**Kick-off: sealed hollow-shaft strain wave gear unit for robot joints**

Our customer builds small six-axis arms and rents them to machine shops. It keeps the arms running itself, so every gear that leaks or wears is its own repair. It needs a strain wave gear reducer that arrives closed and greased and bolts into a joint. We plan 2,000 units a year.

**Duty**
- Ratio 50 to 1. The small end is held and the large end turns the arm, endlessly and in both directions.
- Output 25 Nm rated and 98 Nm momentary in a collision.
- Tilting moment on the output 187 Nm, with no other bearing in the joint.
- Input 3,500 rpm on average, 6,500 rpm peak. The joint motor gives 0.9 Nm continuously.
- Backlash 1 arcmin at most.

**Fit**
- Large end: pilots 95 h7 and 90 h7; twelve M3 screws on an 84 mm circle pass right through the output side.
- Small end: pilot 75 h7; sixteen M3 screws on a 62 mm circle thread into the unit. The housing has a 55 mm opening.
- Host screws are class 12.9.
- Input shaft: 30 h7 outside, 21 H7 bore for cables, standing 5 mm out of the large face, with six M3 threads on a 25.5 mm circle.
- Overall length 60 mm at most, shaft included. Mass 1.5 kg at most.

**Surroundings and service**
- Dust and coolant mist, any mounting position, no regreasing in service.
- The unit must hold together off the robot. Fitters must be able to change every rotating seal without opening the output bearing.

We have turning, milling, grinding, gear cutting, sheet metal and plastics moulding, and regular suppliers for castings, forgings, heat treatment, coatings and catalogue parts.

---

**1. What the joint asks of the gear**

- Motor torque at the rated output is 25 / (50 × 0.7) = 0.71 Nm, if the sealed unit reaches 70% efficiency.
- Tilting loads the output bearing like a radial force of 2 × 187 / 0.0705 = 5.3 kN on a 70.5 mm roller circle.
- The host's screws carry torque by friction. On the 62 mm circle, 98 Nm needs 98 / (0.031 × 16 × 0.15) = 1.3 kN of clamping per screw. Tilting pulls the worst one with 4 × 187 / (16 × 0.062) = 0.75 kN. Together that is 2.1 kN, or 410 MPa in an M3 thread of 5.03 mm², which class 12.9 carries, with a proof stress of 970 MPa. The 84 mm circle comes out nearly the same.

**2. A hat, not a cup**

A cup-shaped flexspline fastens at a closed bottom inside its barrel. Here the 30 mm shaft and its 42 mm bearing fill that space: only 3.55 mm of radius is left inside the 49.1 mm barrel. A hat turns its flange outward, where the host's twelve screws clamp it on 84 mm.

The output bearing lies around the barrel, and the rear shaft bearing inside it. Setting the 20 mm wide output bearing end to end with the gear would make the unit 73.5 mm long instead of 53.5.

**3. Teeth that fit between the shaft and the screw circle**

Two lobes and a two-tooth difference give 100 / (102 − 100) = 50 with the circular spline held. The module is 0.5. Module 0.4 gives a 40 mm pitch circle, smaller than the shaft bearing. Module 0.6 gives 60 mm and runs into the screws on 62 mm.

The cam springs the rim 0.42 mm out and 0.40 mm in. The teeth then engage 0.57 mm at the long axis and clear each other by 0.25 mm at the short one. The cam is four circular arcs, two noses and two flanks, that run into each other. Each flank can be ground about its own centre; the noses take several off-centre passes.

Flank contact without backlash is finer than separate machining holds from piece to piece. Both splines and the cam are therefore matched as a set.

**4. A flexspline thin enough to bend and strong enough to twist**

It is 42CrMo4 with a 0.25 mm barrel. The momentary torque gives 98,000 / (2π × 24.7² × 0.25) = 102 MPa of shear there. A thicker wall lowers this but raises the bending that the wave imposes on every turn.

The diaphragm thins from about 0.26 mm at its edges to 0.19 mm at a waist, which takes bending off the R1.5 knee. The estimate at the knee is 215 MPa of bending against a fatigue limit of 330, still to be tested.

The barrel flares as it is sprung, so the teeth are crowned toward both ends.

**5. One bearing for the whole tilting moment**

Two 10 mm deep-groove ball bearings side by side would put their rows 10 mm apart, with 187 / 0.010 = 18.7 kN on each. Angular contact rows spread further but need two pairs of tracks matched to each other. One row of 36 crossed rollers, 5 mm in diameter, takes load in every direction in a single pair of V tracks. Its static rating is estimated at 22 kN, four times the load.

Both rings are one piece, so nothing has to be clamped to keep the tracks true. The rollers go in through a 10 mm hole in the inner ring, closed by a pinned plug. The tracks are ground 0.004 mm under the rollers, which removes play.

**6. Shaft, covers and seals**

- The wave bearing sits between a collar on the shaft and a loose collar, which pass its thrust of about 160 N to the shaft bearings.
- The covers are aluminium 6061. They hold 55 cm³ of metal; in steel they would add 0.28 kg.
- The shaft seals see π × 0.030 × 6,500 / 60 = 10 m/s, so they are fluoro rubber. The output seal turns fifty times slower and is nitrile. All three have a dust lip.
- Four O-rings close the static joints.

**7. Making 2,000 a year**

- **Covers:** turned from bar, with pilot, O-ring groove and bearing seat in one chucking so that they run true; drilled and anodised.
- **Shaft:** turned from tempered 42CrMo4 tube, cam rough milled, outside induction hardened; cam, journals and seal tracks ground in one holding. The ends are slightly under the journals, so the bearings slide over them.
- **Cam collar:** turned, faces ground parallel.
- **Flexspline:** forged and heat treated, turned inside and drilled while thick, then turned thin and hobbed on a mandrel.
- **Circular spline:** turned from tempered 42CrMo4 tube. The tooth spaces run straight through, so they can be broached.
- **Bearing rings:** forged 100Cr6, turned, drilled, tracks induction hardened and ground, blackened.
- **Filling plug:** turned 100Cr6, hardened; its V and pin hole are finished in its own ring.
- **Roller spacers:** moulded acetal, 72,000 a year.
- **Bought:** rollers, wave bearing, two 30 × 42 × 7 shaft bearings, seals, O-rings, shim, dowel pin and screws.

The unit has no cables of its own. The bore turns at motor speed, so the host's cables need a fixed sleeve inside it.

**8. Assembly**

1. Nest the rings, feed rollers and spacers through the hole, each roller crosswise to the last. Fit the plug and pin it.
2. Grease the bearing and press in the output seal. Lay in the O-ring and push the greased flexspline through from the back.
3. Fit the large cover with its seal and O-ring; four M3 × 8 screws.
4. Press the wave bearing onto the cam, slide on the collar, and press a ball bearing onto each journal.
5. Ease this group into the flexspline from the small end, until the rear bearing seats.
6. Lay in the O-ring, slide the circular spline over the sprung teeth, turn the shaft to centre it, and fix it with four M2.5 screws.
7. Fit the small cover with seal, O-ring and a shim picked for 0.1 mm of end play at most; four M3 × 10 screws.
8. Run in both ways. The unit holds 18 g of grease.

**9. Service**

Off the robot, the unit's own screws keep it together. Both shaft seals come out from outside. For the output seal only the small cover comes off, because the seal passes over the 70 mm circular spline.

**10. Check against the brief**

| Target | Verdict |
|---|---|
| Ratio 50, endless | Met: 100 / 2 |
| 25 Nm rated, 98 Nm momentary | To be tested; 102 MPa barrel shear at 98 Nm |
| 187 Nm tilting | To be tested; 5.3 kN against an estimated 22 kN |
| 3,500 and 6,500 rpm | To be tested; seal speed 10 m/s at peak |
| Motor 0.9 Nm | To be tested; 0.71 Nm at 70% efficiency |
| Backlash 1 arcmin | To be tested; none by design in a matched set |
| Pilots, screw circles, shaft | Met: pilots 95, 90 and 75 h7; 12 screws on 84 mm, 16 on 62 mm; shaft 30 h7 / 21 H7, 5 mm out, six M3 on 25.5 mm |
| 55 mm opening | Met: 50 mm boss |
| Length 60 mm | Met: 53.5 mm |
| Mass 1.5 kg | Estimated 1.25 kg; to be weighed |
| Dust, mist, any position, no regreasing | To be tested |
| Holds together off the robot | Met: twelve screws of its own |
| Seals without opening the output bearing | Met: at most the small cover comes off |

Weak spots I accept, except the first, which stays open:
- The knee's fatigue margin is an estimate, and the flexspline is tumbled but not shot peened. It needs a long running test first.
- Splines and cam are replaced only as a set.
- The plug is pinned for good, so a worn output bearing is exchanged whole.
- Only 1.3 mm of steel lies between the outer track's relief and the host's bolt holes, so the holes are filled with copper pins during hardening.

design.py (build123d, millimetres) builds the pieces and their assembly, and ends with product, the parts list, where each made piece names the folder of its shop programs. Its other words: bodies: what moves as one, the first standing still; joins: how the copies of a body hold; joints: a tree, each at 0 in the pose drawn; flexible: thin and springy; couples: gears, screws, belts and cables; order: each copy with the way it comes from, and how far; show: about six seconds of the product at work; stands: false if it is held, hung or bolted down; mounted: what a wall, door or bench holds; bends: pressed aside as the other moves; part_of: the larger machine; yearly: how many are made in a year; spec: the ratings, loads, sizes and flows of such a product; aside: pushed off its place meanwhile; tolerances: datums, sizes and fits that matter, by piece.

FILE: design.py
"""Sealed hollow-shaft strain wave gear unit, size 20, 50 to 1.

The hollow shaft is the input. Its oval cam and the wave bearing spring the flexspline's 100 teeth into
the circular spline's 102. With the small cover bolted down, flexspline, outer ring and large cover turn
back by one fiftieth of the input. The unit is filled with 18 g of gear grease, which is not drawn.
The unit's axis is each ring's z; AT_... is where a piece starts on it, measured from the large face
toward the small one.
"""
import math

from build123d import *


# Faces that the host robot mates with, to the size 20 hollow unit pattern
LARGE_D, RING_D, SMALL_D = 95, 90, 75  # pilots, h7
LARGE_PCD, LARGE_HOLES = 84, 12
SMALL_PCD, SMALL_HOLES = 62, 16
BOLT_HOLE = 3.5  # for the host's M3 screws
SHAFT_D, SHAFT_BORE, SHAFT_OUT = 30, 21, 5  # h7, H7, and how far it stands out of the large face
SHAFT_PCD, SHAFT_TAPS = 25.5, 6
SHAFT_PROUD = 0.5  # the plain end stands out of the boss, so that the dust lip runs clear of its chamfer
OUTPUT_TURN, FIXED_TURN, INPUT_TURN = 7, -3, 79

# Ratings at the output; the input may run at 3500 rpm on average and 6500 at most
RATED_NM, MOMENTARY_NM, TILT_NM, EFFICIENCY = 25, 98, 187, 0.7

# Fits and edges
PILOT_PLAY = 0.02  # off the diameter of what goes into a pilot bore
JOURNAL_PRESS, CAM_PRESS, TRACK_UNDER = 0.006, 0.01, 0.015  # the journals are k5; the shaft's ends are h7, and the bearings slide over them
JOURNAL_BAND, END_BAND = [-0.004, 0.005], [-0.006, 0.005]  # under and over their drawn sizes: k5, and the lower half of h7
SEAL_PRESS, SEAL_ROOM = 0.25, 0.3  # a lip seal's rubber skin over its H8 bore, and the room behind the output seal, to DIN 3760
SEAL_SUNK = 0.5  # a shaft seal is pressed home on its seat's floor, and then lies so far under the cover's face
EDGE, LEAD_IN, SPOT_EDGE = 0.3, 0.5, 0.15

# Screws and threads. The unit's own screws are set with thread locker, M3 to 1.2 Nm and M2.5 to 0.9 Nm
M3, M3_PITCH, M3_CLEAR = 3, 0.5, 3.4
TAP_DEPTH, TAP_DRILL_DEPTH = 6, 8  # blind threads
COVER_SCREWS, LARGE_SCREW_L, SMALL_SCREW_L, SINK_D = 4, 8, 10, 6.2
LARGE_SINK, SMALL_SINK = 2, 3.2  # for button heads and for cap heads
LARGE_SCREW_AT, SMALL_SCREW_AT = 180 / LARGE_HOLES, 5 * 180 / SMALL_HOLES  # midway between two holes
HOLD_M, HOLD_PITCH, HOLD_CLEAR, HOLD_LENGTH = 2.5, 0.45, 2.9, 8  # screws of the circular spline
HOLD_SCREWS, HOLD_PCD, HOLD_AT, HOLD_SINK_D, HOLD_SINK = 4, 63, 180 / SMALL_HOLES, 5, 3

# Bought bearings, seals and shim
BEARING_OD, BEARING_W, BEARING_BALL, BEARING_BALLS = 42, 7, 3, 22  # 6806
WAVE_BORE, WAVE_OD, WAVE_W, WAVE_BALL, WAVE_BALLS = 35.6, 49.1, 8, 4, 23  # flexible bearing
WAVE_RING, WAVE_CORNER, CAGE_T, CAGE_W = 1.7, 0.4, 1.6, 6  # its rings' thickness and corners, and its cage
SEAL_OD, SEAL_W = 40, 4
BIG_SEAL_OD, BIG_SEAL_W, SEAT_FILLET = 78, 5, 0.5
SEAL_SEAT, BIG_SEAL_SEAT = SEAL_W + SEAL_SUNK, BIG_SEAL_W + SEAL_ROOM
SHIM_OD, SHIM_ID, SHIM_T = 41.8, 35, 0.5  # picked in steps of 0.05 to leave the shaft 0.1 of end play at most
FLANGE_O_RING, SPLINE_O_RING, CORD, GROOVE_W, GROOVE_DEPTH, REBATE_W = 76, 55, 1, 1.5, 0.78, 1.3
REBATE_D = SPLINE_O_RING + 2 * REBATE_W
FLANGE_GROOVE_D, SPLINE_GROOVE_D = FLANGE_O_RING + CORD, SPLINE_O_RING + CORD + REBATE_W - GROOVE_W  # the small cover's lies a little inward, off its bolt holes

# Covers
WEB_T, WEB_BORE = 1, 38.4  # the wall between seal and bearing
LARGE_H, LARGE_PLATE = 11, 4
HUB_D, HUB_H, HUB_FILLET = 46.5, SEAL_SEAT + WEB_T + BEARING_W, 1
SMALL_H, SMALL_SKIRT, BOSS_D, BOSS_H, BOSS_FILLET = 9, 2, 50, 7, 0.4
POCKET_D, POCKET_DEPTH = 53, 0.8  # grease room in front of the teeth

# Gearing. The flanks touch without backlash from 5 to 35 degrees either side of the cam's long axis; splines and cam are matched as a set
MODULE, PRESSURE_ANGLE, FLEX_TEETH, SPLINE_TEETH = 0.5, 20, 100, 102
RATIO = FLEX_TEETH / (SPLINE_TEETH - FLEX_TEETH)
WAVE = 0.42  # the rim's stroke over the balls, out at the cam's long axis; kept under one module, which widens the contact and spares the knee
NOSE_ANGLE = 40  # the oval is four arcs that run into each other: a nose so far to either side of each end of the long axis, and two flanks
ARC_STEP = WAVE / (math.cos(math.radians(NOSE_ANGLE)) - 1 + NOSE_ANGLE / 90)  # flank radius less nose radius; it keeps the rim's length, and draws the short axis in by 0.4
NOSE_THROW, FLANK_THROW = ARC_STEP * math.cos(math.radians(NOSE_ANGLE)), ARC_STEP * math.sin(math.radians(NOSE_ANGLE))  # of the arcs' centres
RIM_WALL, TOOTH_H, TOOTH_THINNING, MESH_DEPTH = 0.5, 0.8, 0.15, 0.57  # over the balls
FLEX_ROOT_D = WAVE_OD + 2 * RIM_WALL
FLEX_TIP_D = FLEX_ROOT_D + 2 * TOOTH_H
SHIFT = (FLEX_ROOT_D / MODULE - FLEX_TEETH) / 2 + 1.25
SPLINE_TIP_D = FLEX_TIP_D + 2 * (WAVE - MESH_DEPTH)
# The sprung barrel flares, so the stroke runs from 0.33 at the teeth's inner end to 0.5 at their open end. The crown makes up for that:
CROWN_LAND, CROWN_OPEN, CROWN_INNER, TIP_DROP = 1, 0.065, 0.02, 0.1  # from a land over the balls, the hob sinks and the tips drop by so much toward the ends
SPACE_D, SPACE_W, SPACE_ANGLE = 52, 0.712, 22.7  # the circular spline's tooth space: its width at this diameter, and the slope of its flanks
SPACE_FOOT_D, SPLINE_ROOT_D = 52.6, 52.9  # where the flanks end in the round root, and its bottom
TIP_RELIEF_R = 0.6  # inside SPACE_D the flanks curve away, so that an entering tooth passes the tip by 0.08 or more

# Flexspline. The wave bends its knee by 215 MPa (von Mises), against a fatigue limit of 330
FLEX_L, FLANGE_T, FLANGE_BORE = 29.5, 2, 75
BARREL_WALL, KNEE_R, ROOT_R = 0.25, 1.5, 0.8
DIAPHRAGM_T, WAIST_T, WAIST_D, WAIST_R = 0.28, 0.18, 63, 100  # it tapers from both edges to a waist, which takes bending off the knee
TOOTH_FACE, TOOTH_RAMP, RIM_LEAD, WAVE_BELOW_RIM = 9.5, 2, 0.2, 0.5
TEETH_FROM, BALL_ROW = FLEX_L - TOOTH_FACE, FLEX_L - WAVE_BELOW_RIM - WAVE_W / 2
RAMP_FROM, LAND_FROM, LAND_TO = TEETH_FROM - TOOTH_RAMP, BALL_ROW - CROWN_LAND / 2, BALL_ROW + CROWN_LAND / 2

# Circular spline
SPLINE_D, SPLINE_W = 70, 7
SPIGOT_D, SPIGOT_H = 55, 3

# Cross roller bearing
OUTER_W, INNER_W = 20, 19
OUTER_BORE, INNER_D, INNER_BORE, INNER_AHEAD = 71, 70, 53, 2
NOD_CHAMFER, KNEE_CHAMFER = 1.5, 0.5  # both rings stand back from the diaphragm, which nods as the wave passes
SPIGOT_SEAT = SPIGOT_H + 0.3
ROLLER_D, ROLLER_L, ROLLERS = 5, 4.8, 36
ROLLER_PRELOAD = 0.004  # the track is ground so much under the rollers; each pair of rings is gauged and gets the grade that holds this
ROLLER_PCD, ROLLER_STEP = (OUTER_BORE + INNER_D) / 2, 360 / ROLLERS
VEE = (ROLLER_D - ROLLER_PRELOAD) / math.sqrt(2)  # from a roller's middle to a corner of its track
RELIEF_W, RELIEF_DEPTH = 1, 0.2  # wheel run-out in the bottom of each V
TRACK_HRC, TRACK_CASE = 60, 1.7  # both raceways are induction hardened so deep, before grinding, that the rollers don't crush the soft core
OUTER_TRACK = 9  # from the outer ring's back
INNER_TRACK = OUTER_TRACK - INNER_AHEAD
SPACER_D, SPACER_L, SPACER_WEB, SADDLE_R, SPACER_DRAFT = 4.2, 1.6, 1.07, 2.7, 2
SPACER_PLAY = 0.05  # at each roller; the whole row's 1.8 mm, set with picked spacers, is too little for one to tip over in
SPACER_INSET = ROLLER_PCD / 2 * (1 - math.cos(math.radians(ROLLER_STEP / 2)) ** 3)  # two crossed rollers come nearest so far inside their circle
PLUG_D, PLUG_AT = 10, SMALL_SCREW_AT  # filling hole, between two threads; wide enough for the wheel to grind the plug's V
PLUG_PLAY, PLUG_UNDER = 0.005, 0.2  # in its ground hole, and how far its top lies under the ring's rim
PLUG_BACK = 0.003  # its V is ground with the ring's, and then eased by so much; the hole's edge is stoned
SLOT_W, SLOT_DEPTH = 1, 0.4  # in its foot, to turn it onto its pin
PIN_D, PIN_L, PIN_R, PIN_DEPTH = 3, 14, 29.2, 14.3  # its hole is ground through ring and plug as one, after hardening
PIN_PRESS = 0.01  # p6 in H6, set with retaining compound; the ring stays soft round its hole, and grips the pin at both ends

# Shaft between the seals
SHOULDER_D, COLLAR_D, COLLAR_W, COLLAR_FILLET = 33.5, 38.5, 1.5, 0.5  # a collar on each side of the cam: one is the shaft's own, one slides on
COLLAR_BORE = SHAFT_D + 0.05
CAM_FILLET, COLLAR_EDGE = 0.5, 0.6  # at the foot of the cam's front face, and the loose collar's chamfer over it
CAM_LEAD_D, CAM_LEAD_ANGLE = WAVE_BORE - 1, 30  # a turned cone: the wave bearing starts onto it while still round, and is sprung oval as it goes on
END_D, JOURNAL_D, CAM_D = SHAFT_D - TRACK_UNDER, SHAFT_D + JOURNAL_PRESS, WAVE_BORE + CAM_PRESS

# Places along the axis
AT_FLEX = LARGE_PLATE
AT_OUTER = AT_FLEX + FLANGE_T
AT_INNER = AT_OUTER + INNER_AHEAD
AT_TRACK = AT_OUTER + OUTER_TRACK
AT_SPLINE = AT_INNER + INNER_W
AT_SMALL = AT_SPLINE + SPLINE_W
SMALL_PLATE = SMALL_H - SMALL_SKIRT
BOSS_TOP = SMALL_PLATE + BOSS_H
AT_END = AT_SMALL + BOSS_TOP
AT_WAVE = AT_FLEX + BALL_ROW - WAVE_W / 2
AT_REAR_BEARING = SEAL_SEAT + WEB_T
AT_SHIM = AT_END - SEAL_SEAT - WEB_T - SHIM_T
AT_FRONT_BEARING = AT_SHIM - BEARING_W
COLLAR_L = AT_FRONT_BEARING - AT_WAVE - WAVE_W
SHAFT_L = SHAFT_OUT + AT_END + SHAFT_PROUD
REAR_SHOULDER, CAM_FROM = SHAFT_OUT + HUB_H, SHAFT_OUT + AT_WAVE
CAM_TO = CAM_FROM + WAVE_W
REAR_SEAT, FRONT_SEAT = REAR_SHOULDER - BEARING_W, SHAFT_OUT + AT_SHIM
OVER = Rot(180, 0, 0)


def along(z):
    return Pos(0, 0, z)


def half_section(*corners):
    """Half of a round piece's section, from corners (diameter, z); a third number is a chamfer, or a radius if it is negative."""
    with BuildSketch() as section:
        Polygon(*[(c[0] / 2, c[1]) for c in corners], align=None)
        for d, z, size in [c for c in corners if len(c) == 3]:
            corner = section.vertices().sort_by_distance((d / 2, z, 0))[0]
            if size > 0:
                chamfer(corner, size)
            else:
                fillet(corner, -size)
    return Plane.XZ * section.sketch


def circle_of(pcd, count, start=0, z=0):
    """Places spaced evenly on a bolt circle."""
    angles = [math.radians(start + 360 * k / count) for k in range(count)]
    return [Pos(pcd / 2 * math.cos(a), pcd / 2 * math.sin(a), z) for a in angles]


def drilled_depth(d, pitch):
    """To the point of the 140 degree drill under a blind thread."""
    return TAP_DRILL_DEPTH + (d - pitch) / 2 * math.tan(math.radians(20))


def tapped_hole(d, pitch):
    """A blind thread that goes down from z = 0, with its chamfer and the rest of its drilled core."""
    core = d - pitch
    with BuildPart() as hole:
        revolve(half_section((0, 0), (d + 2 * SPOT_EDGE, 0), (d, -SPOT_EDGE), (d, -TAP_DEPTH), (core, -TAP_DEPTH), (core, -TAP_DRILL_DEPTH), (0, -drilled_depth(d, pitch))), Axis.Z)
    return hole.part


def face_groove(d, width, low, high):
    return half_section((d - width, low), (d + width, low), (d + width, high), (d - width, high))


def track(side, land_d, z):
    """Corners of a V raceway and its relief, with z rising; side is 1 in the outer ring and -1 in the inner."""
    mouth = VEE - side * (land_d - ROLLER_PCD) / 2
    neck, bottom = ROLLER_PCD + side * (2 * VEE - RELIEF_W), ROLLER_PCD + side * 2 * (VEE + RELIEF_DEPTH)
    return [(land_d, z - mouth), (neck, z - RELIEF_W / 2), (bottom, z - RELIEF_W / 2), (bottom, z + RELIEF_W / 2), (neck, z + RELIEF_W / 2), (land_d, z + mouth)]


def plug_track():
    """The inner ring's V as it runs through the filling plug."""
    return [(d - 2 * PLUG_BACK, z) for d, z in track(-1, INNER_D + 1, 0)]


def flex_flank(d, sunk=0):
    """Half the angle that a flexspline tooth spans at this diameter, where the hob is sunk so far: an involute."""
    pressure, pitch_d = math.radians(PRESSURE_ANGLE), MODULE * FLEX_TEETH
    here = math.acos(pitch_d * math.cos(pressure) / d)
    thickness = MODULE * math.pi / 2 + 2 * (MODULE * SHIFT - sunk) * math.tan(pressure) - TOOTH_THINNING
    return thickness / pitch_d + math.tan(pressure) - pressure - math.tan(here) + here


def spline_flank(d):
    """Half the angle that a tooth space of the circular spline spans at this diameter: straight, and an arc toward the tip."""
    slope, inward = math.radians(SPACE_ANGLE), (SPACE_D - d) / 2
    if inward <= 0:
        wider = inward * math.tan(slope)
    else:
        wider = TIP_RELIEF_R * math.cos(slope) - math.sqrt(TIP_RELIEF_R ** 2 - (inward + TIP_RELIEF_R * math.sin(slope)) ** 2)
    return (SPACE_W + 2 * wider) / d


def polar(d, angle):
    return d / 2 * math.cos(angle), d / 2 * math.sin(angle)


def flex_space(z, sunk):
    """Section of one hobbed space of the flexspline, about the x axis."""
    steps = FLEX_ROOT_D - 2 * sunk, FLEX_ROOT_D + TOOTH_H, FLEX_TIP_D + 0.2
    left, right = ([polar(d, side * (math.pi / FLEX_TEETH - flex_flank(d, sunk))) for d in steps] for side in (1, -1))
    with BuildSketch(Plane.XY.offset(z)) as space:
        with BuildLine():
            ThreePointArc(*left)
            Line(left[2], right[2])
            ThreePointArc(*right)
            Line(right[0], left[0])
        make_face()
    return space.sketch


def crowned_space():
    """One space along the whole face: shallowest over the balls."""
    crown = (RAMP_FROM, CROWN_INNER), (LAND_FROM - CROWN_LAND, CROWN_INNER), (LAND_FROM, 0), (LAND_TO, 0), (FLEX_L, CROWN_OPEN)
    with BuildPart() as space:
        loft([flex_space(z, sunk) for z, sunk in crown], ruled=True)
    return space.part


def spline_space():
    """Section of one tooth space of the circular spline, about the x axis."""
    steps = SPLINE_TIP_D - 0.04, (SPLINE_TIP_D + SPACE_D) / 2, SPACE_D, SPACE_FOOT_D
    left, right = ([polar(d, side * spline_flank(d)) for d in steps] for side in (1, -1))
    with BuildSketch() as space:
        with BuildLine():
            for flank in (left, right):
                ThreePointArc(*flank[:3])
                Line(*flank[2:])
            ThreePointArc(left[3], polar(SPLINE_ROOT_D, 0), right[3])
            Line(left[0], right[0])
        make_face()
    return space.sketch


def nose_radius(d):
    return d / 2 + WAVE - NOSE_THROW


def oval(d):
    """A ring of this mean diameter as the cam springs it; the long axis is x."""
    with BuildSketch() as outline:
        with BuildLine():
            for side, middle in ((1, 0), (-1, 180)):
                CenterArc((side * NOSE_THROW, 0), nose_radius(d), middle - NOSE_ANGLE, 2 * NOSE_ANGLE)
                CenterArc((0, -side * FLANK_THROW), nose_radius(d) + ARC_STEP, middle + NOSE_ANGLE, 180 - 2 * NOSE_ANGLE)
        make_face()
    return outline.sketch


def cam_lead(d):
    """Where the cam's lead-in cone has this diameter."""
    return d, CAM_TO - (d - CAM_LEAD_D) / 2 / math.tan(math.radians(CAM_LEAD_ANGLE))


def make_large_cover():
    """Its skirt centres the flexspline and the outer ring; its hub carries the rear bearing inside the flexspline."""
    with BuildPart() as cover:
        revolve(half_section(
            (SEAL_OD, 0, EDGE), (LARGE_D, 0, LEAD_IN), (LARGE_D, LARGE_H, EDGE), (RING_D, LARGE_H, EDGE), (RING_D, LARGE_PLATE),
            (HUB_D, LARGE_PLATE, -HUB_FILLET), (HUB_D, HUB_H, EDGE), (BEARING_OD, HUB_H, LEAD_IN), (BEARING_OD, AT_REAR_BEARING),
            (WEB_BORE, AT_REAR_BEARING), (WEB_BORE, SEAL_SEAT), (SEAL_OD, SEAL_SEAT)), Axis.Z)
        revolve(face_groove(FLANGE_GROOVE_D, GROOVE_W, LARGE_PLATE - GROOVE_DEPTH, LARGE_PLATE), Axis.Z, mode=Mode.SUBTRACT)
        with Locations(circle_of(LARGE_PCD, LARGE_HOLES)):
            Hole(BOLT_HOLE / 2)
        with Locations([place * OVER for place in circle_of(LARGE_PCD, COVER_SCREWS, LARGE_SCREW_AT)]):
            CounterBoreHole(M3_CLEAR / 2, SINK_D / 2, LARGE_SINK, LARGE_PLATE)
    return cover.part


def make_small_cover():
    """Its inner face lies on z = 0, and its skirt reaches back over the circular spline."""
    web = BOSS_TOP - SEAL_SEAT
    with BuildPart() as cover:
        revolve(half_section(
            (BEARING_OD, POCKET_DEPTH, LEAD_IN), (POCKET_D, POCKET_DEPTH), (POCKET_D, 0), (SPLINE_D, 0), (SPLINE_D, -SMALL_SKIRT, EDGE),
            (SMALL_D, -SMALL_SKIRT, EDGE), (SMALL_D, SMALL_PLATE, EDGE), (BOSS_D, SMALL_PLATE, -BOSS_FILLET), (BOSS_D, BOSS_TOP, EDGE),
            (SEAL_OD, BOSS_TOP, EDGE), (SEAL_OD, web), (WEB_BORE, web), (WEB_BORE, web - WEB_T), (BEARING_OD, web - WEB_T)), Axis.Z)
        revolve(face_groove(SPLINE_GROOVE_D, GROOVE_W, 0, GROOVE_DEPTH), Axis.Z, mode=Mode.SUBTRACT)
        with Locations(circle_of(SMALL_PCD, SMALL_HOLES)):
            Hole(BOLT_HOLE / 2)
        with Locations(circle_of(SMALL_PCD, COVER_SCREWS, SMALL_SCREW_AT, SMALL_PLATE)):
            CounterBoreHole(M3_CLEAR / 2, SINK_D / 2, SMALL_SINK, SMALL_PLATE)
    return cover.part


def make_flexspline():
    """Round and at rest, as it is cut, with the wave bearing drawn into it by WAVE.

    In the unit its rim is sprung oval: the teeth then stand MESH_DEPTH deep in the circular spline at the
    cam's long axis, and pass its tips by 0.25 at the short axis.
    """
    barrel, back, tooth_end = WAVE_OD + 2 * BARREL_WALL, FLANGE_T - DIAPHRAGM_T, FLEX_TIP_D - 2 * TIP_DROP
    with BuildPart() as hat:
        revolve(half_section(
            (FLANGE_BORE, 0, EDGE), (RING_D - PILOT_PLAY, 0, LEAD_IN), (RING_D - PILOT_PLAY, FLANGE_T, EDGE), (barrel, FLANGE_T, -KNEE_R),
            (barrel, RAMP_FROM), (tooth_end, TEETH_FROM), (FLEX_TIP_D, LAND_FROM), (FLEX_TIP_D, LAND_TO), (tooth_end, FLEX_L, EDGE), (WAVE_OD, FLEX_L, RIM_LEAD),
            (WAVE_OD, back, -KNEE_R - BARREL_WALL), (WAIST_D, FLANGE_T - WAIST_T, -WAIST_R), (FLANGE_BORE, back, -ROOT_R)), Axis.Z)
        with Locations(circle_of(LARGE_PCD, LARGE_HOLES)):
            Hole(BOLT_HOLE / 2)
        with Locations(circle_of(LARGE_PCD, COVER_SCREWS, LARGE_SCREW_AT)):
            Hole(M3_CLEAR / 2)
        with PolarLocations(0, FLEX_TEETH, INPUT_TURN - OUTPUT_TURN + 180 / FLEX_TEETH):  # a tooth stands over each end of the cam's long axis
            add(crowned_space(), mode=Mode.SUBTRACT)
    return hat.part


def make_circular_spline():
    rim, spigot = SPLINE_D - PILOT_PLAY, SPIGOT_D - PILOT_PLAY
    with BuildPart() as spline:
        revolve(half_section(
            (SPLINE_TIP_D, -SPIGOT_H, LEAD_IN), (spigot, -SPIGOT_H, EDGE), (spigot, 0), (rim, 0, EDGE), (rim, SPLINE_W, EDGE), (SPLINE_TIP_D, SPLINE_W, EDGE)), Axis.Z)
        with Locations(circle_of(SMALL_PCD, SMALL_HOLES)):
            Hole(BOLT_HOLE / 2)
        with Locations(circle_of(SMALL_PCD, COVER_SCREWS, SMALL_SCREW_AT)):
            Hole(M3 / 2)
        with Locations(circle_of(HOLD_PCD, HOLD_SCREWS, HOLD_AT, SPLINE_W)):
            CounterBoreHole(HOLD_CLEAR / 2, HOLD_SINK_D / 2, HOLD_SINK, SPLINE_W)
        with BuildSketch(Plane.XY.offset(-SPIGOT_H)):
            with PolarLocations(0, SPLINE_TEETH, INPUT_TURN - FIXED_TURN):  # a space lies over each end of the cam's long axis
                add(spline_space())
        extrude(amount=SPIGOT_H + SPLINE_W, mode=Mode.SUBTRACT)
    return spline.part


def make_outer_ring():
    """The black ring: outer raceway of the output bearing, with the output seal in its front."""
    seal_floor = OUTER_W - BIG_SEAL_SEAT
    with BuildPart() as ring:
        revolve(half_section(
            (OUTER_BORE, 0, NOD_CHAMFER), *track(1, OUTER_BORE, OUTER_TRACK), (OUTER_BORE, seal_floor, EDGE), (BIG_SEAL_OD, seal_floor, -SEAT_FILLET),
            (BIG_SEAL_OD, OUTER_W, EDGE), (RING_D - PILOT_PLAY, OUTER_W, LEAD_IN), (RING_D - PILOT_PLAY, 0, LEAD_IN)), Axis.Z)
        revolve(face_groove(FLANGE_GROOVE_D, GROOVE_W, 0, GROOVE_DEPTH), Axis.Z, mode=Mode.SUBTRACT)
        with Locations(circle_of(LARGE_PCD, LARGE_HOLES, 0, OUTER_W)):
            CounterSinkHole(BOLT_HOLE / 2, BOLT_HOLE / 2 + SPOT_EDGE, OUTER_W, 90)
        with Locations([place * OVER for place in circle_of(LARGE_PCD, COVER_SCREWS, LARGE_SCREW_AT)]):
            add(tapped_hole(M3, M3_PITCH), mode=Mode.SUBTRACT)
    return ring.part


def make_inner_ring():
    """Inner raceway of the output bearing; it takes the circular spline's spigot and the host's sixteen screws."""
    rebate_floor, spigot_floor = INNER_W - GROOVE_DEPTH, INNER_W - SPIGOT_SEAT
    with BuildPart() as ring:
        revolve(half_section(
            (INNER_BORE, 0, KNEE_CHAMFER), (INNER_D, 0, LEAD_IN), *track(-1, INNER_D, INNER_TRACK), (INNER_D, INNER_W, LEAD_IN), (REBATE_D, INNER_W),
            (REBATE_D, rebate_floor), (SPIGOT_D, rebate_floor, 0.1), (SPIGOT_D, spigot_floor), (INNER_BORE, spigot_floor)), Axis.Z)
        with Locations(circle_of(SMALL_PCD, SMALL_HOLES, 0, INNER_W)):
            add(tapped_hole(M3, M3_PITCH), mode=Mode.SUBTRACT)
        with Locations(circle_of(HOLD_PCD, HOLD_SCREWS, HOLD_AT, INNER_W)):
            add(tapped_hole(HOLD_M, HOLD_PITCH), mode=Mode.SUBTRACT)
        with BuildSketch(Plane.YZ.rotated((0, 0, PLUG_AT))):  # the rollers go in here
            with Locations((0, INNER_TRACK)):
                Circle(PLUG_D / 2)
        extrude(amount=INNER_D, mode=Mode.SUBTRACT)
        with Locations(circle_of(2 * PIN_R, 1, PLUG_AT)):
            Hole(PIN_D / 2, PIN_DEPTH)
    return ring.part


def make_filling_plug():
    """The piece of raceway that closes the filling hole. Its origin lies on the ring's axis."""
    with BuildPart() as plug:
        with BuildSketch(Plane.YZ.offset(INNER_BORE / 2)):
            Circle((PLUG_D - PLUG_PLAY) / 2)
        extrude(amount=(INNER_D - INNER_BORE) / 2 - PLUG_UNDER)
        revolve(half_section(*plug_track()), Axis.Z, mode=Mode.SUBTRACT)
        chamfer(plug.faces().sort_by(Axis.X)[0].edges(), EDGE)
        with Locations((PIN_R, 0, 0)):
            Hole(PIN_D / 2)
        with BuildSketch(Plane.YZ.offset(INNER_BORE / 2)):
            Rectangle(PLUG_D, SLOT_W)
        extrude(amount=SLOT_DEPTH, mode=Mode.SUBTRACT)
    return plug.part


def make_roller_spacer():
    """A saddle on each side, crosswise like the rollers, keeps it from turning."""
    with BuildPart() as spacer:
        with BuildSketch():
            Circle(SPACER_D / 2)
        extrude(amount=SPACER_L / 2, both=True, taper=SPACER_DRAFT)
        for side, lie in ((1, (0, 90, 0)), (-1, (90, 0, 0))):
            with Locations((0, 0, side * (SPACER_WEB / 2 + SADDLE_R))):
                Cylinder(SADDLE_R, 2 * SPACER_D, rotation=lie, mode=Mode.SUBTRACT)
    return spacer.part


def make_hollow_shaft():
    """Its driven end lies on z = 0, and the cam's long axis along x."""
    with BuildPart() as shaft:
        extrude(along(CAM_FROM) * oval(CAM_D), WAVE_W)  # the cam
        revolve(half_section((CAM_LEAD_D, CAM_TO), (COLLAR_D, CAM_TO), cam_lead(COLLAR_D)), Axis.Z, mode=Mode.SUBTRACT)
        Hole(END_D / 2)
        revolve(half_section(
            (SHAFT_BORE, 0, EDGE), (END_D, 0, EDGE), (END_D, REAR_SEAT), (JOURNAL_D, REAR_SEAT), (JOURNAL_D, REAR_SHOULDER),
            (SHOULDER_D, REAR_SHOULDER, EDGE), (SHOULDER_D, CAM_FROM - COLLAR_W, -COLLAR_FILLET), (COLLAR_D, CAM_FROM - COLLAR_W, EDGE),
            (COLLAR_D, CAM_FROM), (SHOULDER_D, CAM_FROM), (SHOULDER_D, CAM_TO), (JOURNAL_D, CAM_TO, -CAM_FILLET),
            (JOURNAL_D, FRONT_SEAT), (END_D, FRONT_SEAT), (END_D, SHAFT_L, LEAD_IN), (SHAFT_BORE, SHAFT_L, EDGE)), Axis.Z)
        with Locations([place * OVER for place in circle_of(SHAFT_PCD, SHAFT_TAPS)]):
            add(tapped_hole(M3, M3_PITCH), mode=Mode.SUBTRACT)
    return shaft.part


def make_cam_collar():
    """Shuts the wave bearing in on the cam, and passes its thrust, up to 160 N, to the front bearing's inner ring."""
    with BuildPart() as collar:
        revolve(half_section(
            (COLLAR_BORE, 0, COLLAR_EDGE), (COLLAR_D, 0, EDGE), (COLLAR_D, COLLAR_W), (SHOULDER_D, COLLAR_W), (SHOULDER_D, COLLAR_L), (COLLAR_BORE, COLLAR_L)), Axis.Z)
    return collar.part


def wave_ring(bore, outside, seat):
    """A ring of the flexible bearing, oval as it sits on the cam; seat is 0 if its bore has the fit and the broken corners, -1 if its outside has."""
    circle = (WAVE_BORE + WAVE_OD) / 2
    with BuildPart() as ring:
        extrude(oval(outside) - oval(bore), WAVE_W)
        chamfer([face.edges().sort_by(SortBy.LENGTH)[seat] for face in ring.faces().filter_by(Plane.XY)], WAVE_CORNER)
        with BuildSketch(Plane.XZ):
            with Locations((circle / 2 + WAVE, WAVE_W / 2)):
                Circle(WAVE_BALL / 2 + 0.02)
        sweep(path=Pos(0, 0, WAVE_W / 2) * oval(circle).wire(), mode=Mode.SUBTRACT)
    return ring.part


def wave_ball_places():
    row = along(WAVE_W / 2) * oval((WAVE_BORE + WAVE_OD) / 2).wire()
    return [Pos(row @ (k / WAVE_BALLS)) for k in range(WAVE_BALLS)]


def make_wave_bearing_inner_ring():
    return wave_ring(WAVE_BORE, WAVE_BORE + 2 * WAVE_RING, 0)


def make_wave_bearing_outer_ring():
    return wave_ring(WAVE_OD - 2 * WAVE_RING, WAVE_OD, -1)


def make_wave_bearing_ball():
    with BuildPart() as ball:
        Sphere(WAVE_BALL / 2)
    return ball.part


def make_wave_bearing_cage():
    """A crown, open toward the small cover."""
    circle = (WAVE_BORE + WAVE_OD) / 2
    with BuildPart() as cage:
        with BuildSketch(Plane.XY.offset((WAVE_W - CAGE_W) / 2)):
            Circle((circle + CAGE_T) / 2)
            Circle((circle - CAGE_T) / 2, mode=Mode.SUBTRACT)
        extrude(amount=CAGE_W * 0.7)
        with Locations(wave_ball_places()):
            Sphere(WAVE_BALL / 2 + 0.05, mode=Mode.SUBTRACT)
    return cage.part


def bearing_ring(bore, outside):
    with BuildPart() as ring:
        revolve(half_section((bore, 0, EDGE), (outside, 0, EDGE), (outside, BEARING_W, EDGE), (bore, BEARING_W, EDGE)), Axis.Z)
        with Locations((0, 0, BEARING_W / 2)):
            Torus((SHAFT_D + BEARING_OD) / 4, BEARING_BALL * 0.51, mode=Mode.SUBTRACT)
    return ring.part


def make_shaft_bearing_outer_ring():
    return bearing_ring((SHAFT_D + BEARING_OD) / 2 + 0.6 * BEARING_BALL, BEARING_OD)


def make_shaft_bearing_inner_ring():
    return bearing_ring(SHAFT_D, (SHAFT_D + BEARING_OD) / 2 - 0.6 * BEARING_BALL)


def make_shaft_bearing_balls():
    circle, low = (SHAFT_D + BEARING_OD) / 2, BEARING_W / 2 - 0.6
    with BuildPart() as balls:
        revolve(face_groove(circle, 1, low, low + 2.4), Axis.Z)  # the cage
        with Locations(circle_of(circle, BEARING_BALLS, 0, BEARING_W / 2)):
            Sphere(BEARING_BALL / 2)
    return balls.part


def lip_seal(d, outside, width):
    """Rubber on a steel case, with a dust lip and a sprung lip. The air side lies on z = 0; the corners are shares of the section."""
    corners = [(0.93, 0), (1, 0.1), (1, 0.88), (0.92, 1), (0.76, 1), (0.74, 0.36), (0.42, 0.36), (0.34, 0.48), (0.34, 0.8), (0.38, 0.95), (0.14, 0.95),
               (0, 0.74), (0.16, 0.4), (0.14, 0.26), (0, 0.1), (0, 0.02), (0.08, 0.02), (0.22, 0.14), (0.33, 0.14), (0.41, 0)]
    with BuildPart() as seal:
        revolve(half_section(*[(d + a * (outside - d), b * width) for a, b in corners]), Axis.Z)
        with Locations((0, 0, 0.68 * width)):  # garter spring
            Torus((d + 0.4 * (outside - d)) / 2, 0.055 * (outside - d))
    return seal.part


def make_shaft_seal():
    return lip_seal(END_D, SEAL_OD + SEAL_PRESS, SEAL_W)


def make_output_seal():
    return lip_seal(INNER_D, BIG_SEAL_OD + SEAL_PRESS, BIG_SEAL_W)


def o_ring(bore, cord):
    with BuildPart() as ring:
        Torus((bore + cord) / 2, cord / 2)
    return ring.part


def make_flange_o_ring():
    return o_ring(FLANGE_O_RING, CORD)


def make_spline_o_ring():
    return o_ring(SPLINE_O_RING, CORD)


def make_shim():
    with BuildPart() as shim:
        with BuildSketch():
            Circle(SHIM_OD / 2)
            Circle(SHIM_ID / 2, mode=Mode.SUBTRACT)
        extrude(amount=SHIM_T)
    return shim.part


def make_roller():
    with BuildPart() as roller:
        Cylinder(ROLLER_D / 2, ROLLER_L)
        chamfer(roller.edges().filter_by(GeomType.CIRCLE), EDGE)
    return roller.part


def make_plug_pin():
    with BuildPart() as pin:
        revolve(half_section((0, 0), (PIN_D + PIN_PRESS, 0, 0.2), (PIN_D + PIN_PRESS, PIN_L, 0.2), (0, PIN_L)), Axis.Z)
    return pin.part


def socket_screw(d, length, head, key, socket):
    """head: the corners of its half section, from the shank outward and up."""
    top = head[-1][1]
    with BuildPart() as screw:
        revolve(half_section((0, -length), (d, -length, 0.3), (d, 0), *head, (0, top)), Axis.Z)
        with BuildSketch(Plane.XY.offset(top)):
            RegularPolygon(key / 2, 6, major_radius=False)
        extrude(amount=-socket, mode=Mode.SUBTRACT)
    return screw.part


def make_small_cover_screw():
    return socket_screw(M3, SMALL_SCREW_L, [(5.5, 0), (5.5, 3, -EDGE)], 2.5, 1.6)


def make_large_cover_screw():
    return socket_screw(M3, LARGE_SCREW_L, [(5.7, 0), (5.7, 0.38), (4.6, 1.35, -2.2), (2.6, 1.65)], 2, 1.1)


def make_spline_screw():
    return socket_screw(HOLD_M, HOLD_LENGTH, [(4.5, 0), (4.5, 2.5, -0.25)], 2, 1.3)


AXIS_HEIGHT = LARGE_D / 2
UNIT = Location((0, 0, AXIS_HEIGHT), (90, 0, 0))
FIXED, OUTPUT, INPUT = UNIT * Rot(0, 0, FIXED_TURN), UNIT * Rot(0, 0, OUTPUT_TURN), UNIT * Rot(0, 0, INPUT_TURN)


def on_track(steps):
    """A place on the roller circle, so many rollers past the filling hole."""
    return FIXED * along(AT_TRACK) * Rot(0, 0, PLUG_AT + steps * ROLLER_STEP) * Pos(ROLLER_PCD / 2, 0, 0)


def behind_roller(k):
    """A spacer's place: square to both its rollers, and lying against the first."""
    return on_track(k + 0.5) * Pos(-SPACER_INSET, 0, 0) * Rot(90 + ROLLER_STEP / 2 * (-1) ** k, 0, 45 * (-1) ** k) * along(SPACER_PLAY / 2)

if __name__ == "__main__":
    roller, spacer, ball = make_roller(), make_roller_spacer(), make_wave_bearing_ball()
    bearing_outer, bearing_inner, bearing_balls = make_shaft_bearing_outer_ring(), make_shaft_bearing_inner_ring(), make_shaft_bearing_balls()
    shaft_seal, flange_ring, spline_ring = make_shaft_seal(), make_flange_o_ring(), make_spline_o_ring()
    small_screw, large_screw, spline_screw = make_small_cover_screw(), make_large_cover_screw(), make_spline_screw()
    assembly = Compound(children=[
        FIXED * along(AT_SMALL) * make_small_cover(),  # Small cover-1
        FIXED * along(AT_SPLINE) * make_circular_spline(),  # Circular spline-1
        FIXED * along(AT_INNER) * make_inner_ring(),  # Inner ring-1
        FIXED * along(AT_TRACK) * Rot(0, 0, PLUG_AT) * make_filling_plug(),  # Filling plug-1
        FIXED * Rot(0, 0, PLUG_AT) * Pos(PIN_R, 0, AT_INNER + (PIN_DEPTH - PIN_L) / 2) * make_plug_pin(),  # Plug pin-1
        *[on_track(k) * Rot(0, 45 * (-1) ** k, 0) * roller for k in range(ROLLERS)],  # Roller
        *[behind_roller(k) * spacer for k in range(ROLLERS)],  # Roller spacer
        *[FIXED * place * spline_screw for place in circle_of(HOLD_PCD, HOLD_SCREWS, HOLD_AT, AT_SMALL - HOLD_SINK)],  # Spline screw
        *[FIXED * place * small_screw for place in circle_of(SMALL_PCD, COVER_SCREWS, SMALL_SCREW_AT, AT_SMALL + SMALL_PLATE - SMALL_SINK)],  # Small cover screw
        FIXED * along(AT_SPLINE - GROOVE_DEPTH / 2) * spline_ring,  # Spline O-ring-1
        FIXED * along(AT_SMALL + GROOVE_DEPTH / 2) * spline_ring,  # Spline O-ring-2
        FIXED * along(AT_END - SEAL_SUNK) * OVER * shaft_seal,  # Shaft seal-1
        FIXED * along(AT_SHIM) * make_shim(),  # Shim-1
        FIXED * along(AT_FRONT_BEARING) * bearing_outer,  # Shaft bearing outer ring-1
        OUTPUT * make_large_cover(),  # Large cover-1
        OUTPUT * along(AT_FLEX) * make_flexspline(),  # Flexspline-1
        OUTPUT * along(AT_OUTER) * make_outer_ring(),  # Outer ring-1
        OUTPUT * along(AT_OUTER + OUTER_W) * OVER * make_output_seal(),  # Output seal-1
        *[OUTPUT * place * OVER * large_screw for place in circle_of(LARGE_PCD, COVER_SCREWS, LARGE_SCREW_AT, LARGE_SINK)],  # Large cover screw
        OUTPUT * along(AT_OUTER + GROOVE_DEPTH / 2) * flange_ring,  # Flange O-ring-1
        OUTPUT * along(AT_FLEX - GROOVE_DEPTH / 2) * flange_ring,  # Flange O-ring-2
        OUTPUT * along(SEAL_SUNK) * shaft_seal,  # Shaft seal-2
        OUTPUT * along(AT_REAR_BEARING) * bearing_outer,  # Shaft bearing outer ring-2
        INPUT * along(-SHAFT_OUT) * make_hollow_shaft(),  # Hollow shaft-1
        INPUT * along(AT_WAVE + WAVE_W) * make_cam_collar(),  # Cam collar-1
        *[INPUT * along(z) * bearing_inner for z in (AT_FRONT_BEARING, AT_REAR_BEARING)],  # Shaft bearing inner ring
        *[INPUT * along(z) * bearing_balls for z in (AT_FRONT_BEARING, AT_REAR_BEARING)],  # Shaft bearing balls
        INPUT * along(AT_WAVE) * make_wave_bearing_inner_ring(),  # Wave bearing inner ring-1
        INPUT * along(AT_WAVE) * make_wave_bearing_outer_ring(),  # Wave bearing outer ring-1
        INPUT * along(AT_WAVE) * make_wave_bearing_cage(),  # Wave bearing cage-1
        *[INPUT * along(AT_WAVE) * place * ball for place in wave_ball_places()],  # Wave bearing ball
    ])


def copies(name, count):
    return [f"{name}-{k + 1}" for k in range(count)]


def fed_in(steps):
    """The roller or spacer so many rollers past the filling hole: it goes in through the hole, and is pushed round the shorter way."""
    copy = f"Roller{' spacer' * (steps % 1 > 0)}-{int(steps % ROLLERS) + 1}"
    return {"put": [copy], "turn": {"at": CENTRE, "axis": FRONT, "angle": -steps * ROLLER_STEP}, "path": THROUGH_HOLE}


def shaft_bearing(k):
    return [f"Shaft bearing {part}-{k}" for part in ("outer ring", "inner ring", "balls")]


CENTRE, FRONT, BACK = [0, 0, AXIS_HEIGHT], [0, -1, 0], [0, 1, 0]
HOLE_X, HOLE_Z = polar(2, math.radians(FIXED_TURN + PLUG_AT))
THROUGH_HOLE = [[-15 * HOLE_X, 0, -15 * HOLE_Z], [0, 20, 0]]
ROW_SLACK = 0.5  # the row is pushed this far to each side to let the last roller in
SHAFT_BEARING = "thin section bearing 30 x 42 x 7, radial, 2.9 kN, clearance C3"
WAVE_BEARING = "flexible ball bearing 35.6 x 49.1 x 8 for size 20 wave generators"
WAVE_PARTS = ["Wave bearing inner ring-1", "Wave bearing outer ring-1", "Wave bearing cage-1", *copies("Wave bearing ball", WAVE_BALLS)]

product = {
    "name": "Hollow-shaft strain wave gear unit, size 20, 50 to 1",
    "yearly": 2000,
    "part_of": "robot joint",
    "stands": False,
    "mounted": ["Small cover-1"],  # the host's sixteen screws pass through it and the circular spline into the inner ring
    "pieces": {
        "Large cover": {"folder": "large_cover", "material": "aluminium 6061-T6", "finish": "silver anodised aluminium"},
        "Small cover": {"folder": "small_cover", "material": "aluminium 6061-T6", "finish": "silver anodised aluminium"},
        "Hollow shaft": {"folder": "hollow_shaft", "material": "alloy steel 42CrMo4", "finish": "ground steel"},
        "Cam collar": {"folder": "cam_collar", "material": "alloy steel 42CrMo4", "finish": "bright steel"},
        "Flexspline": {"folder": "flexspline", "material": "alloy steel 42CrMo4", "finish": "bright steel", "flexible": True},
        "Circular spline": {"folder": "circular_spline", "material": "alloy steel 42CrMo4", "finish": "grey steel"},
        "Outer ring": {"folder": "outer_ring", "material": "bearing steel 100Cr6", "finish": "blackened steel"},
        "Inner ring": {"folder": "inner_ring", "material": "bearing steel 100Cr6", "finish": "blackened steel"},
        "Filling plug": {"folder": "filling_plug", "material": "bearing steel 100Cr6", "finish": "ground steel"},
        "Roller spacer": {"folder": "roller_spacer", "material": "acetal (POM)", "finish": "white plastic"},
        "Roller": {"bought": "bearing roller 5 x 4.8, 62 HRC, in grades of 0.001", "material": "bearing steel", "finish": "ground steel"},
        "Plug pin": {"bought": f"hardened dowel pin {PIN_D} p6 x {PIN_L}, steel", "material": "hardened steel", "finish": "ground steel"},
        "Wave bearing inner ring": {"bought": WAVE_BEARING, "material": "bearing steel", "finish": "ground steel", "grams": 12},
        "Wave bearing outer ring": {"bought": WAVE_BEARING, "material": "bearing steel", "finish": "ground steel", "grams": 15.3},
        "Wave bearing ball": {"bought": WAVE_BEARING, "material": "bearing steel", "finish": "ground steel", "grams": 0.26},
        "Wave bearing cage": {"bought": WAVE_BEARING, "material": "PA6", "finish": "#d9c77a plastic", "grams": 0.6},
        "Shaft bearing outer ring": {"bought": SHAFT_BEARING, "material": "bearing steel", "finish": "ground steel", "grams": 12},
        "Shaft bearing inner ring": {"bought": SHAFT_BEARING, "material": "bearing steel", "finish": "ground steel", "grams": 10.2},
        "Shaft bearing balls": {"bought": SHAFT_BEARING, "material": "steel balls in a brass cage", "finish": "brass", "grams": 2.8},
        "Shim": {"bought": "shim ring 35 x 42 x 0.5, steel", "material": "spring steel", "finish": "bright steel", "grams": 1.6},
        "Shaft seal": {"bought": "rotary shaft seal 30 x 40 x 4, type AS, fkm", "material": "rubber FKM", "finish": "black rubber", "grams": 4.5},  # its lip runs at up to 10 m/s
        "Output seal": {"bought": "rotary shaft seal 70 x 78 x 5, type AS, nbr", "material": "rubber NBR", "finish": "black rubber", "grams": 10},
        "Flange O-ring": {"bought": f"ORING {FLANGE_O_RING}x{CORD}", "material": "rubber NBR", "finish": "black rubber"},
        "Spline O-ring": {"bought": f"ORING {SPLINE_O_RING}x{CORD}", "material": "rubber NBR", "finish": "black rubber"},
        "Large cover screw": {"bought": f"ISO7380 M{M3}x{LARGE_SCREW_L}", "finish": "bright steel"},
        "Small cover screw": {"bought": f"ISO4762 M{M3}x{SMALL_SCREW_L}", "finish": "bright steel"},
        "Spline screw": {"bought": f"ISO4762 M{HOLD_M}x{HOLD_LENGTH}", "finish": "blackened steel"},
    },
    "bodies": {
        # The rollers are drawn at rest in the inner ring, where in use they go round at half the output's speed
        "fixed": ["Small cover-1", "Circular spline-1", "Inner ring-1"],
        "output": ["Large cover-1", "Flexspline-1", "Outer ring-1", "Output seal-1", "Shaft seal-2", "Shaft bearing outer ring-2",
                   *copies("Flange O-ring", 2), *copies("Large cover screw", COVER_SCREWS)],
        # The wave bearing's oval shape goes round with the cam; in use its outer ring's steel stays with the flexspline, and all balls go round at about half speed
        "input": ["Hollow shaft-1", "Cam collar-1", *copies("Shaft bearing inner ring", 2), *copies("Shaft bearing balls", 2), *WAVE_PARTS],
    },
    "joins": [
        ["Plug pin-1", "Inner ring-1", "press"], ["Plug pin-1", "Filling plug-1", "press"],
        ["Output seal-1", "Outer ring-1", "press"], ["Shaft seal-1", "Small cover-1", "press"], ["Shaft seal-2", "Large cover-1", "press"],
        ["Shaft bearing inner ring-1", "Hollow shaft-1", "press"], ["Shaft bearing inner ring-2", "Hollow shaft-1", "press"],
        ["Wave bearing inner ring-1", "Hollow shaft-1", "press"],
    ],
    # Both turn without end. The shaft's rear bearing sits in the output body, on the same axis
    "joints": [
        {"name": "input", "type": "hinge", "on": "fixed", "moves": "input", "at": [0, -AT_SMALL, AXIS_HEIGHT], "axis": FRONT},
        {"name": "output", "type": "hinge", "on": "fixed", "moves": "output", "at": [0, -AT_TRACK, AXIS_HEIGHT], "axis": FRONT},
    ],
    # The ratio comes from the teeth of flexspline and circular spline; the wave bearing only springs them into mesh
    "couples": [{"follows": "output", "drive": "input", "ratio": -1 / RATIO, "between": ["Flexspline-1", "Wave bearing outer ring-1"]}],
    "bends": [["Flexspline-1", "Wave bearing outer ring-1"], ["Flexspline-1", "Circular spline-1"]],
    "order": [
        {"put": ["Inner ring-1"]},
        {"put": ["Outer ring-1"], "from": FRONT, "travel": 25},
        fed_in(ROLLERS / 2),
        *[fed_in(side * k / 2) for k in range(ROLLERS - 1, 0, -1) for side in (1, -1)],
        {"put": ["Roller-1"], "path": THROUGH_HOLE,
         "aside": {f"Roller spacer-{k}": [-side * ROW_SLACK * HOLE_Z, 0, side * ROW_SLACK * HOLE_X] for k, side in ((1, 1), (ROLLERS, -1))}},
        {"put": ["Filling plug-1"], "path": THROUGH_HOLE},
        {"put": ["Plug pin-1"], "from": BACK, "travel": 15},
        {"put": ["Output seal-1"], "from": FRONT, "travel": 10},
        {"put": ["Flange O-ring-1"], "from": BACK, "travel": 5},
        {"put": ["Flexspline-1"], "from": BACK, "travel": 35},
        {"group": "large cover", "steps": [
            {"put": ["Large cover-1"]},
            {"put": ["Shaft seal-2"], "from": BACK, "travel": 10},
            {"put": ["Flange O-ring-2"], "from": FRONT, "travel": 15}]},
        {"put": ["@large cover"], "from": BACK, "travel": 25},
        {"put": copies("Large cover screw", COVER_SCREWS), "from": BACK, "travel": 15},
        {"group": "wave generator", "steps": [
            {"put": ["Hollow shaft-1"]},
            {"put": WAVE_PARTS, "from": FRONT, "travel": 30},
            {"put": ["Cam collar-1"], "from": FRONT, "travel": 20},
            {"put": shaft_bearing(1), "from": FRONT, "travel": 20},
            {"put": shaft_bearing(2), "from": BACK, "travel": 20}]},
        # It springs the free rim oval, and stops on the rear bearing's seat. Each end of the shaft passes its seal on a fitting sleeve
        {"put": ["@wave generator"], "from": FRONT, "travel": 45},
        {"put": ["Spline O-ring-1"], "from": FRONT, "travel": 25},
        {"put": ["Circular spline-1"], "from": FRONT, "travel": 30},  # over the sprung teeth; it centres on the mesh as the shaft is turned, and is then screwed down
        {"put": copies("Spline screw", HOLD_SCREWS), "from": FRONT, "travel": 15},
        {"group": "small cover", "steps": [
            {"put": ["Small cover-1"]},
            {"put": ["Shaft seal-1"], "from": FRONT, "travel": 10},
            {"put": ["Shim-1"], "from": BACK, "travel": 15},
            {"put": ["Spline O-ring-2"], "from": BACK, "travel": 10}]},
        {"put": ["@small cover"], "from": FRONT, "travel": 25},
        {"put": copies("Small cover screw", COVER_SCREWS), "from": FRONT, "travel": 15},
    ],
    "show": [{"move": {"input": 90 * RATIO}, "seconds": 3.5, "steady": True}, {"move": {"input": 0}, "seconds": 2.5}],
    "tolerances": {
        "Hollow shaft": {"features": [
            *[{"at": [JOURNAL_D / 2, 0, z], "size": JOURNAL_BAND} for z in (REAR_SEAT + BEARING_W / 2, FRONT_SEAT - BEARING_W / 2)],
            *[{"at": [END_D / 2, 0, z], "size": END_BAND} for z in (REAR_SEAT - SEAL_W / 2, FRONT_SEAT + SEAL_W / 2)]]},
    },
    "spec": {
        "grams": 1250,
        "size": [LARGE_D, SHAFT_L, LARGE_D],
        "mates": [["Large cover-1", f"PCD {LARGE_PCD}"], ["Small cover-1", f"PCD {SMALL_PCD}"], ["Hollow shaft-1", f"PCD {SHAFT_PCD}"]],
        "loads": [{"joint": "output", "newton_metres": MOMENTARY_NM},
                  {"on": "Outer ring-1", "newtons": round(TILT_NM / (LARGE_PCD / 2000)), "way": BACK, "at": [0, -AT_OUTER - OUTER_W, AXIS_HEIGHT + LARGE_PCD / 2]}],
        # The motor is the host's, and "rated" is the torque that it must bring for the rated output
        "work": [{"drive": "input", "by": "motor", "out": "output", "travel": 360 / RATIO, "newtons": 1000 * RATED_NM, "rated": round(1000 * RATED_NM / RATIO / EFFICIENCY)}],
    },
}
